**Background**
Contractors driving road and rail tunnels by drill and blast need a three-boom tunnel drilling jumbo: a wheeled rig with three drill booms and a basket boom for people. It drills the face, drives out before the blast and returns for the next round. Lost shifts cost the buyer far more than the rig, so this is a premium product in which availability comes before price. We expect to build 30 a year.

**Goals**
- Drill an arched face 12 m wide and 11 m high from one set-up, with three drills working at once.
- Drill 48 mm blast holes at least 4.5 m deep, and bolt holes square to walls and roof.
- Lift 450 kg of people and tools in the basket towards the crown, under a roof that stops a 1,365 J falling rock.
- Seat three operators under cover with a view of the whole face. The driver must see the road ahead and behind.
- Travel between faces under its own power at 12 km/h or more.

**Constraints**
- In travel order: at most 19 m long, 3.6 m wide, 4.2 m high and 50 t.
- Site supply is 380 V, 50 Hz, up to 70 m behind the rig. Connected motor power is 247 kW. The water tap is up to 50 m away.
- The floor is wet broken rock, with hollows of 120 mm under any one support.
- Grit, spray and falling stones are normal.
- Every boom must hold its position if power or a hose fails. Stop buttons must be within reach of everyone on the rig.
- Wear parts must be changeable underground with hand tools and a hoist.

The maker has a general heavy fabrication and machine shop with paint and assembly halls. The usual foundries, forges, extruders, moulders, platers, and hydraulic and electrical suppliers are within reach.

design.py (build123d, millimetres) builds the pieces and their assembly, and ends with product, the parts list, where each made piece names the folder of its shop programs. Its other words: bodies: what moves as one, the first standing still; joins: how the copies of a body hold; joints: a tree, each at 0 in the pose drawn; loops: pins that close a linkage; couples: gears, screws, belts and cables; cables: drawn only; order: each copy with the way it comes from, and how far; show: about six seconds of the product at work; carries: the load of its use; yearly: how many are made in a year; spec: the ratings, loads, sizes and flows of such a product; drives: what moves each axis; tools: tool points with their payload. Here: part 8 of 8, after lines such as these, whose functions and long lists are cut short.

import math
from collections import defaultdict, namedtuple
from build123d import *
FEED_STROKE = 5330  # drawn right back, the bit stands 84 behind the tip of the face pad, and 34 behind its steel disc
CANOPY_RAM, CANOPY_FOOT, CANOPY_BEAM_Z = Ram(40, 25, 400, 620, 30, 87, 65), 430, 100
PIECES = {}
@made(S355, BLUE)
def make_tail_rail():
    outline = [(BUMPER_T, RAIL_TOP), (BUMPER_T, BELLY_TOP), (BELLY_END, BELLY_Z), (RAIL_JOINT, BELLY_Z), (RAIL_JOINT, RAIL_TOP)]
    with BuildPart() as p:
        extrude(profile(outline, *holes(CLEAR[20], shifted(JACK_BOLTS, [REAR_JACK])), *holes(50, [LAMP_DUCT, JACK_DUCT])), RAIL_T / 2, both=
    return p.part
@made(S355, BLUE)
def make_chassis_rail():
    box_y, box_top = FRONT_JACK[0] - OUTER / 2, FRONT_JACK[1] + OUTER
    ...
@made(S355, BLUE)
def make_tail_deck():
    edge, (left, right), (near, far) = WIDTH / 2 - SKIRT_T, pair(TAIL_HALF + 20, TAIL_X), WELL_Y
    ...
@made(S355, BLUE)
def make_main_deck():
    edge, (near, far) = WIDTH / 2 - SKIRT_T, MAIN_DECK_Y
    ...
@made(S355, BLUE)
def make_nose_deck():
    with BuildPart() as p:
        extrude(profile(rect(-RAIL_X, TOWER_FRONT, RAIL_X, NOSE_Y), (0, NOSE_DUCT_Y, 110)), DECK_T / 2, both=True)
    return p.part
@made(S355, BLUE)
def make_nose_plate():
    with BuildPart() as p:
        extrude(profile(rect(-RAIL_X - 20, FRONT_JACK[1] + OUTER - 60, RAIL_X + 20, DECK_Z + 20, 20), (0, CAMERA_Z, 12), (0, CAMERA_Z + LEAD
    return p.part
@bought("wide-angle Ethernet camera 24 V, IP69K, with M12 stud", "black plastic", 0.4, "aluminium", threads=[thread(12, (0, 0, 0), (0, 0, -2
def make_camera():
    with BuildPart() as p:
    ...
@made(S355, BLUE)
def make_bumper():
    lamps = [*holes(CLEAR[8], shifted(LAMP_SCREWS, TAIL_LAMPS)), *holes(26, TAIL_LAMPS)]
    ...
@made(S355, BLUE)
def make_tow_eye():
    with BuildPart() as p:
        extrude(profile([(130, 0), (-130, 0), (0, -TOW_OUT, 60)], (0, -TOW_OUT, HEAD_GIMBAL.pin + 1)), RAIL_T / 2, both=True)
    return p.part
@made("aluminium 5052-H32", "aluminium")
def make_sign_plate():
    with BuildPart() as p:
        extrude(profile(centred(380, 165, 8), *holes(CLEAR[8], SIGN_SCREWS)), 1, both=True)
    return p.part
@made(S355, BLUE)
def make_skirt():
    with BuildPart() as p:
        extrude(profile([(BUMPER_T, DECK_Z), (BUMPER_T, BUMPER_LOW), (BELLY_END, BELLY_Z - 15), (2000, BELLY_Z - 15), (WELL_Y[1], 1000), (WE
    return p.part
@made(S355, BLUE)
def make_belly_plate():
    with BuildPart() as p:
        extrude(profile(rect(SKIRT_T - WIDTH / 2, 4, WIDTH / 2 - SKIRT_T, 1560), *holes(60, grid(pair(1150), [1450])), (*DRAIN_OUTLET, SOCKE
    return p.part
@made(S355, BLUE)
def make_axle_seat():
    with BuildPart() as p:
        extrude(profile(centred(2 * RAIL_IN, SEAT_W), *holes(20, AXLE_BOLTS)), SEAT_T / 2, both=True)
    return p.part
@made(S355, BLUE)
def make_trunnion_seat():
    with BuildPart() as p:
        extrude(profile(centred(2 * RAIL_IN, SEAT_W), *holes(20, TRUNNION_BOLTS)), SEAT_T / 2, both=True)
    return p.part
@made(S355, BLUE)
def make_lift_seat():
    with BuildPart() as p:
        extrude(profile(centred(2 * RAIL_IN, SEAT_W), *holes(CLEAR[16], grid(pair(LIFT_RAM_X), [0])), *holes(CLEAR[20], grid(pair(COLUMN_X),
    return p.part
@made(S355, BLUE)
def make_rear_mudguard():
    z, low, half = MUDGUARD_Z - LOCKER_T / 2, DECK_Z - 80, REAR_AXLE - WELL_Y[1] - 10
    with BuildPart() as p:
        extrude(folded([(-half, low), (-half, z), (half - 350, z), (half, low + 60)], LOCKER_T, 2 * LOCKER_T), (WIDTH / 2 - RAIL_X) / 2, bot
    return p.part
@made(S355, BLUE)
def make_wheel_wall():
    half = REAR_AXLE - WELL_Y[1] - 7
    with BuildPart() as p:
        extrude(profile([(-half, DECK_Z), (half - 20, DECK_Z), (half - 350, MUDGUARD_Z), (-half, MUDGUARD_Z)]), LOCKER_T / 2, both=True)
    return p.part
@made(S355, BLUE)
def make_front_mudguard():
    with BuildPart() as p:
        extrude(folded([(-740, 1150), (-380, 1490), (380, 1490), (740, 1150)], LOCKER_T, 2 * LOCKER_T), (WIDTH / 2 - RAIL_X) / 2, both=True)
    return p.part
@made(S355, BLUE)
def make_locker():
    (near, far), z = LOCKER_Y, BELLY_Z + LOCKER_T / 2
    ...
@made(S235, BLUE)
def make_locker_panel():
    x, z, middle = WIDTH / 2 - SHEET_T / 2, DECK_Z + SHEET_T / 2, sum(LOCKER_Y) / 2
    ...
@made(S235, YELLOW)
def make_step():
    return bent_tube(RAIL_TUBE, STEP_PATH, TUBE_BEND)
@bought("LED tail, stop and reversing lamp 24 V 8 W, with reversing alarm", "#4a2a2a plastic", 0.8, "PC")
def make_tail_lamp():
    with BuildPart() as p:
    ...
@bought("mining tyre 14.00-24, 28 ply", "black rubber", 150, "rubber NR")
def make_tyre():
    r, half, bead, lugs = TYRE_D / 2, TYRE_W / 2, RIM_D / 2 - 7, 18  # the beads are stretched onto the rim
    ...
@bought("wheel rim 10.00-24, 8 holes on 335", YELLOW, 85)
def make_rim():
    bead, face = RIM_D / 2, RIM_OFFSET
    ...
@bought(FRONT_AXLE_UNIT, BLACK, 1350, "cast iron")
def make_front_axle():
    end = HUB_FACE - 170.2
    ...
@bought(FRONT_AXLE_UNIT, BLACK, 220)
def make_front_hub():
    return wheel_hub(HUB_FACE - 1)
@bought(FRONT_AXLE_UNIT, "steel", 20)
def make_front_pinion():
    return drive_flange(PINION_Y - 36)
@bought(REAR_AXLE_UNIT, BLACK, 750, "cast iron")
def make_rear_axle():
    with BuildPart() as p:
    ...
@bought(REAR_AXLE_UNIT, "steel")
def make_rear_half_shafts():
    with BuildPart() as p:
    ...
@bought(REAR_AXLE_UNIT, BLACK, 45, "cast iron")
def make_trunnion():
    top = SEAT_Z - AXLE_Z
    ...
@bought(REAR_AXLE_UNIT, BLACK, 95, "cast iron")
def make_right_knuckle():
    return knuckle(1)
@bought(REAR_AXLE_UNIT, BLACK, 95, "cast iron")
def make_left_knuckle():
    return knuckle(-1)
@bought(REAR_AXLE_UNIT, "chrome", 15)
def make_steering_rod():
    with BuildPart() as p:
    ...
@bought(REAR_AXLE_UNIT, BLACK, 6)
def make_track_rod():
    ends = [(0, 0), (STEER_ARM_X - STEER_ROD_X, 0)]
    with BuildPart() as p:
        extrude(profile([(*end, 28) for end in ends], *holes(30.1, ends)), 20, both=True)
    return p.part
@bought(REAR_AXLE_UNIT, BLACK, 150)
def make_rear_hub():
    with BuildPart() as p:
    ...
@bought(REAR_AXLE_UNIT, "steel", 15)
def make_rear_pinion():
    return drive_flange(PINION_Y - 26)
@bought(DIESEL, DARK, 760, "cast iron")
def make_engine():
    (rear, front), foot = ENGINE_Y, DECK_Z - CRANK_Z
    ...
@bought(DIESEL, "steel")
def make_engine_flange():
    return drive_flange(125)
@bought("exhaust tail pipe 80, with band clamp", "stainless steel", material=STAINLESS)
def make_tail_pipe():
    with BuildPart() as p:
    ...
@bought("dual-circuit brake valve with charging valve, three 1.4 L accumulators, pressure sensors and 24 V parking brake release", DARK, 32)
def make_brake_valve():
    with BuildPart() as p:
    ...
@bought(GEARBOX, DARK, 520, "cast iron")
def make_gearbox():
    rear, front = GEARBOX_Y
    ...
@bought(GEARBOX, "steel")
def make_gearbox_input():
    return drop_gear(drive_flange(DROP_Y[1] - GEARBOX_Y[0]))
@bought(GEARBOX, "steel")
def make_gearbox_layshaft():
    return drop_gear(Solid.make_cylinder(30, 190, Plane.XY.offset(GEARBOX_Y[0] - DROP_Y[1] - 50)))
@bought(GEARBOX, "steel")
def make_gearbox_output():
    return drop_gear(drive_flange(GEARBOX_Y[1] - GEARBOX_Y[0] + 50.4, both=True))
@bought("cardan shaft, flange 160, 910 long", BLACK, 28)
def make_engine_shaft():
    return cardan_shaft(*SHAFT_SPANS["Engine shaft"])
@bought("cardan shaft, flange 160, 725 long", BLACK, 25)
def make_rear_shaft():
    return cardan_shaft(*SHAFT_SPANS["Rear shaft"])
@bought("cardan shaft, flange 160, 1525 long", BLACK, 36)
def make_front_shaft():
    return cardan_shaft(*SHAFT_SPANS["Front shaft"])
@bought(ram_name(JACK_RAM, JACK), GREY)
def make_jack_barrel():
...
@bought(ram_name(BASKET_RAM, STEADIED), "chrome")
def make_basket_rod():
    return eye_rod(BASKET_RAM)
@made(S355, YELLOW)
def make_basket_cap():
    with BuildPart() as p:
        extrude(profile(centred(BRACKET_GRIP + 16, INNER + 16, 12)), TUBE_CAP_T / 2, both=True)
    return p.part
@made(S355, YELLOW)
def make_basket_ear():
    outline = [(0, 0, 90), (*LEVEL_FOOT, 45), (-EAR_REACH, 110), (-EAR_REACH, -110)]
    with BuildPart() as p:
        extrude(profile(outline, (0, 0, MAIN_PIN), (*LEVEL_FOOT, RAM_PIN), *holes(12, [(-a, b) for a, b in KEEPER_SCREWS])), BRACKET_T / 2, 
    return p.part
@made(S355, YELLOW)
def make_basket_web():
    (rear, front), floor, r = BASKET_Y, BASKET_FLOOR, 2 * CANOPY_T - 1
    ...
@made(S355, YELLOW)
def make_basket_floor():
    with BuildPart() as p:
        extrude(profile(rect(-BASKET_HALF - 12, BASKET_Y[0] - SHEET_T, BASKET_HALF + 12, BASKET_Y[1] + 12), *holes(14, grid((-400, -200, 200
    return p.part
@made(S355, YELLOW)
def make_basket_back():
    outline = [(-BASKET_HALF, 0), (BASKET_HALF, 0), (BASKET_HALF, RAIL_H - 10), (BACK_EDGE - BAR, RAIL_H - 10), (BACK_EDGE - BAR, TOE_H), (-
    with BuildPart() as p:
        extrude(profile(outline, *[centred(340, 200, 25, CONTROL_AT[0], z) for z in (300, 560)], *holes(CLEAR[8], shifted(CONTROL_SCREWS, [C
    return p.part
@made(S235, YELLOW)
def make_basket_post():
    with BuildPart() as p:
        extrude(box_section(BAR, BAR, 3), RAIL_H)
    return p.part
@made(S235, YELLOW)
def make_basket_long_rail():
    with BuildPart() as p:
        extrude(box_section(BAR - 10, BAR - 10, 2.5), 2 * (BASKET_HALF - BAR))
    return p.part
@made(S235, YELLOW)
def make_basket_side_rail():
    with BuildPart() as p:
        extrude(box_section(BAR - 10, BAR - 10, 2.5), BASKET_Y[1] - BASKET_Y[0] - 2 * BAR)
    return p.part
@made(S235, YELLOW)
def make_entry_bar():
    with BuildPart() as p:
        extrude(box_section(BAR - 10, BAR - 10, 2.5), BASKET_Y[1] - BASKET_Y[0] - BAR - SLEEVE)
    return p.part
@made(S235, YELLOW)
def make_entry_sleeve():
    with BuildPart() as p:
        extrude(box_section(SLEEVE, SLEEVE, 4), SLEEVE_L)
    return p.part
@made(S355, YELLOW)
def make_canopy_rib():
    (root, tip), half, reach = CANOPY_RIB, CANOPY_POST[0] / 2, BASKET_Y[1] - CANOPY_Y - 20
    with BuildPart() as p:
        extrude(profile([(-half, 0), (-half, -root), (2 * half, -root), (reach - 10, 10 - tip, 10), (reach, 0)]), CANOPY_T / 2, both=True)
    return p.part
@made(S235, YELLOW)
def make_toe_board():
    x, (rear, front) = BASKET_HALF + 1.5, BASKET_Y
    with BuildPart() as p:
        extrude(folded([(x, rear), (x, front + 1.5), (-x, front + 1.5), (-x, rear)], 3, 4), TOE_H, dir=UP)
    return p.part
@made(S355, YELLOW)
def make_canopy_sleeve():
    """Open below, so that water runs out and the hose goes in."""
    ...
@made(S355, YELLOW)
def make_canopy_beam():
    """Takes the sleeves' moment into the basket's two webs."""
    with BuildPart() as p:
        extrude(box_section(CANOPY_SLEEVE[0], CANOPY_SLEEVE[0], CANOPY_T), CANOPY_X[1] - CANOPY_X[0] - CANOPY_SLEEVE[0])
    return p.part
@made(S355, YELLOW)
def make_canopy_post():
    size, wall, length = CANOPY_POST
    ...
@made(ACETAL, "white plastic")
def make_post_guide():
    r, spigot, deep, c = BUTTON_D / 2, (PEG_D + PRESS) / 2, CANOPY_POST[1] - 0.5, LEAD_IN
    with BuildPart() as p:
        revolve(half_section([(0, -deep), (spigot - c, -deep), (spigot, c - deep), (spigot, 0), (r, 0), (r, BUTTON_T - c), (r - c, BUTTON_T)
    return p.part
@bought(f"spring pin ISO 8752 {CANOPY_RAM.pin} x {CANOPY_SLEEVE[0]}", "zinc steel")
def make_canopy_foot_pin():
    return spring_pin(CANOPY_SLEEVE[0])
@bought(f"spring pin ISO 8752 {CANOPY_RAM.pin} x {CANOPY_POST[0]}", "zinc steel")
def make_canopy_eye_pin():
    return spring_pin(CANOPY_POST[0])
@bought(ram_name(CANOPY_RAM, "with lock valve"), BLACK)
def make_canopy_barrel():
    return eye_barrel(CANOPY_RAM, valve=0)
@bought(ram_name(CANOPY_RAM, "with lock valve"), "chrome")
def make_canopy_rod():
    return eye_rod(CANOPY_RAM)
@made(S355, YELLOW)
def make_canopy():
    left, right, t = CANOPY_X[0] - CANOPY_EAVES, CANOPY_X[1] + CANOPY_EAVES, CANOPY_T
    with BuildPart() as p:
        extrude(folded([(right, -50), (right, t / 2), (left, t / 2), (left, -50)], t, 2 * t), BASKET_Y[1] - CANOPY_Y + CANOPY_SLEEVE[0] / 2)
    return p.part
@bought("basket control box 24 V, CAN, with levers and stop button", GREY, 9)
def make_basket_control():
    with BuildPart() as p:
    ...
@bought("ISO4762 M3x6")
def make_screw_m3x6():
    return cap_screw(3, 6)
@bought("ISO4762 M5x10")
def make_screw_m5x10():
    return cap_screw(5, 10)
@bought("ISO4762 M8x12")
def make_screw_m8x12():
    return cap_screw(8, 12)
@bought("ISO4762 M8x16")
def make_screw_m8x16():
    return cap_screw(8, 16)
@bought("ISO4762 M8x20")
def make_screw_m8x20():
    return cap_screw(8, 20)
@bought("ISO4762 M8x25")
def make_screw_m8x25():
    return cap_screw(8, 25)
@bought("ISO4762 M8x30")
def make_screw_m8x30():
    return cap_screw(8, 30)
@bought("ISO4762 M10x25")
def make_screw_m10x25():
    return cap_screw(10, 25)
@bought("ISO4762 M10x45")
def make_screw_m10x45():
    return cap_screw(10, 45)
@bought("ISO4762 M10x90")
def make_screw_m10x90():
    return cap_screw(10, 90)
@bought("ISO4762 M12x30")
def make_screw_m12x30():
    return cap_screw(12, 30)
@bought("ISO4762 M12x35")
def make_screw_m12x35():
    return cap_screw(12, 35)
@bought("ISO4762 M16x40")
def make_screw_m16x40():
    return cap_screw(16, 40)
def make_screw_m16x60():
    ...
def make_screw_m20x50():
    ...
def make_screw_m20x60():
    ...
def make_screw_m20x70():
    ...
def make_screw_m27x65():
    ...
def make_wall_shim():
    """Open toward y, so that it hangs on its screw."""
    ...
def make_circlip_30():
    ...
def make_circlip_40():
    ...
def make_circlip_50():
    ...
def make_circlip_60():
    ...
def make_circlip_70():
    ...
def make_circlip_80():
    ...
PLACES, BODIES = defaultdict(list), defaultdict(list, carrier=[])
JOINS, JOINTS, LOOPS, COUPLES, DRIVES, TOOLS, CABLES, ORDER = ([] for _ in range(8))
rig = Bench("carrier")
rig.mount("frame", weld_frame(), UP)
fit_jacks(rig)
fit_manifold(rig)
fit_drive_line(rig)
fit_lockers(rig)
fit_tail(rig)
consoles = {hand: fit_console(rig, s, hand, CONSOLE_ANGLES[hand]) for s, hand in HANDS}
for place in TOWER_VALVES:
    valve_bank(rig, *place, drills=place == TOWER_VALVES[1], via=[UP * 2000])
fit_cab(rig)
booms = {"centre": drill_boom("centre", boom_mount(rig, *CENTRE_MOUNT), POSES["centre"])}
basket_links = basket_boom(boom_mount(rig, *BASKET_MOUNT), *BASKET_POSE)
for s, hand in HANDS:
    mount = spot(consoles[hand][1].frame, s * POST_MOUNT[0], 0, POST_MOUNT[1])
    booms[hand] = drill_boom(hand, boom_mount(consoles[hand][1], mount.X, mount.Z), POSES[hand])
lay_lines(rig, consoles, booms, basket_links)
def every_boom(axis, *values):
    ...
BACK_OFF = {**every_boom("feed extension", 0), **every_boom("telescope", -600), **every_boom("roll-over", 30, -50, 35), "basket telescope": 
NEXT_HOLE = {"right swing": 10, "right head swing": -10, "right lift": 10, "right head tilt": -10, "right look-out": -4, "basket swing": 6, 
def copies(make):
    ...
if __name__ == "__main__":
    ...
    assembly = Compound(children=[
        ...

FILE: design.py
        *copies(make_screw_m16x60),  # Screw m16x60
        *copies(make_screw_m20x50),  # Screw m20x50
        *copies(make_screw_m20x60),  # Screw m20x60
        *copies(make_screw_m20x70),  # Screw m20x70
        *copies(make_screw_m27x65),  # Screw m27x65
        *copies(make_wall_shim),  # Wall shim
        *copies(make_circlip_30),  # Circlip 30
        *copies(make_circlip_40),  # Circlip 40
        *copies(make_circlip_50),  # Circlip 50
        *copies(make_circlip_60),  # Circlip 60
        *copies(make_circlip_70),  # Circlip 70
        *copies(make_circlip_80),  # Circlip 80
    ])

product = {
    "name": "Three-boom tunnel drilling jumbo",
    "yearly": 30,
    "pieces": PIECES,
    "bodies": BODIES,
    "joins": JOINS,
    "joints": JOINTS,
    "loops": LOOPS,
    "couples": COUPLES,
    "drives": DRIVES,
    "tools": TOOLS,
    # 380 V 50 Hz, 480 A: trailing cable, slip ring, 630 A breaker, which the left door's padlockable switch works, and 630 A busbar; each on its own tap-off, three star-delta starters (140 A each)
    #   and their 36 mm leads to the 75 kW packs, and two direct starters (22 A each) and their 20 mm leads under the deck to the compressor and water pump.
    # The trailing cable bears 430 A with one layer on its reel, 330 with two and 265 with three, and a drilling cycle with three packs draws about 420 A rms. The controller reads the layers
    #   from the slip ring's turn counter and the current from the breaker: it starts three packs on one layer, two on two and else one, and sheds a pack if a quarter hour's rms is too high.
    # 220 V, 54 A: transformer with earthed secondary, for the 24 V supply and, through a 10 A 30 mA breaker and a three-core cable of its own, the air conditioner (5.5 A).
    # Earth: trailing cable, earth bar; from it the frame, both cabinet doors and the transformer, and a strap from the frame to the cab.
    # 24 V, 40 A: supply, backed through the isolator by two batteries in series that also start the diesel. It feeds the safety relay, the rig controller, the door and tail lamps,
    #   the tank's level sensor and, with CAN in the same line, the cab's stations, throttle pedal, lamps and wipers, the diesel's control unit, the gearbox, the brake valve's sensors,
    #   six valve banks, three flushing valves, the shank lubricator, floodlights, basket box, the inclinometers of carrier and consoles, the jacks' pressure sensors, the reel's turn counter,
    #   each boom's angle sensors, and the length transducers of the four telescopes, three feed extensions, three feeds and two outriggers. The line to the cab also carries both cameras' Ethernet.
    # Stops: the buttons on the right door, the three stations and the basket box lie in series in a two-channel loop with its own cables, which ends on the safety relay.
    #   The relay feeds the driver board, whose eight outputs (0.4 A each) hold the five starters, the manifold's dump valve, the diesel's run input and the parking brake's release.
    #   So a stop drops every motor, dumps the oil, stops the diesel and sets the parking brake; counterbalance valves lock every cylinder.
    # Travel: the pedal pilots the brake valve, whose accumulators feed the wet brakes of each axle on a circuit of its own.
    #   The driver's screen shows the nose camera ahead and the bumper's camera in reverse, when the tail lamps' alarms sound.
    #   Its computer reports each new picture by CAN. When the reports stop, the controller shuts the throttle and drops the parking brake's release, within half a second in all.
    #   Without a picture, the rig moves only while a guide holds the key of the radio handset, and at 2 km/h at most.
    # Flushing: each drill has its own valve for water, air and shank air; its flow guard stops percussion and draws the drill back when a bit clogs.
    # Thrust: the controller works out the load on each boom and head cylinder from the angles, lengths, weights and feed pressures. It cuts the thrust of drill and feed extension
    #   to keep that load under 90% of the cylinder's relief, and bars a pose whose weight alone would pass it. The weights are to be taken from the weighed boom.
    # Stability: the controller frees the booms from their travel sector only while both outriggers read fully out, all four jacks read pressure and the carrier is level within 3 degrees.
    #   It works the centre of gravity out from the booms' sensors, and bars any move that brings it within 600 of the line of the jacks (14 degrees of slope, 270 kN on a 323 kN front jack).
    #   As a second channel, it bars the same moves when the two jacks of a side together read under 80 kN.
    "cables": CABLES,
    "order": ORDER + rig.steps,
    "show": [
        {"move": {**every_boom("feed extension", 600, 600, 300), "canopy lift": CANOPY_RAM.stroke}, "seconds": 0.7},
        {"move": {**every_boom("drill feed", FEED_STROKE), **every_boom("rotation", 720)}, "seconds": 2.3, "steady": True},
        {"move": every_boom("drill feed", 0), "seconds": 0.9},
        {"move": BACK_OFF, "seconds": 1},
        {"move": NEXT_HOLE, "seconds": 0.8},
        {"move": {"right console": 6}, "seconds": 0.3},
    ],
    "carries": [{"on": ["Basket floor-1"], "newtons": 4400}],
    "spec": {"grams": 42_000_000, "volts": 380, "watts": 247_000},
}
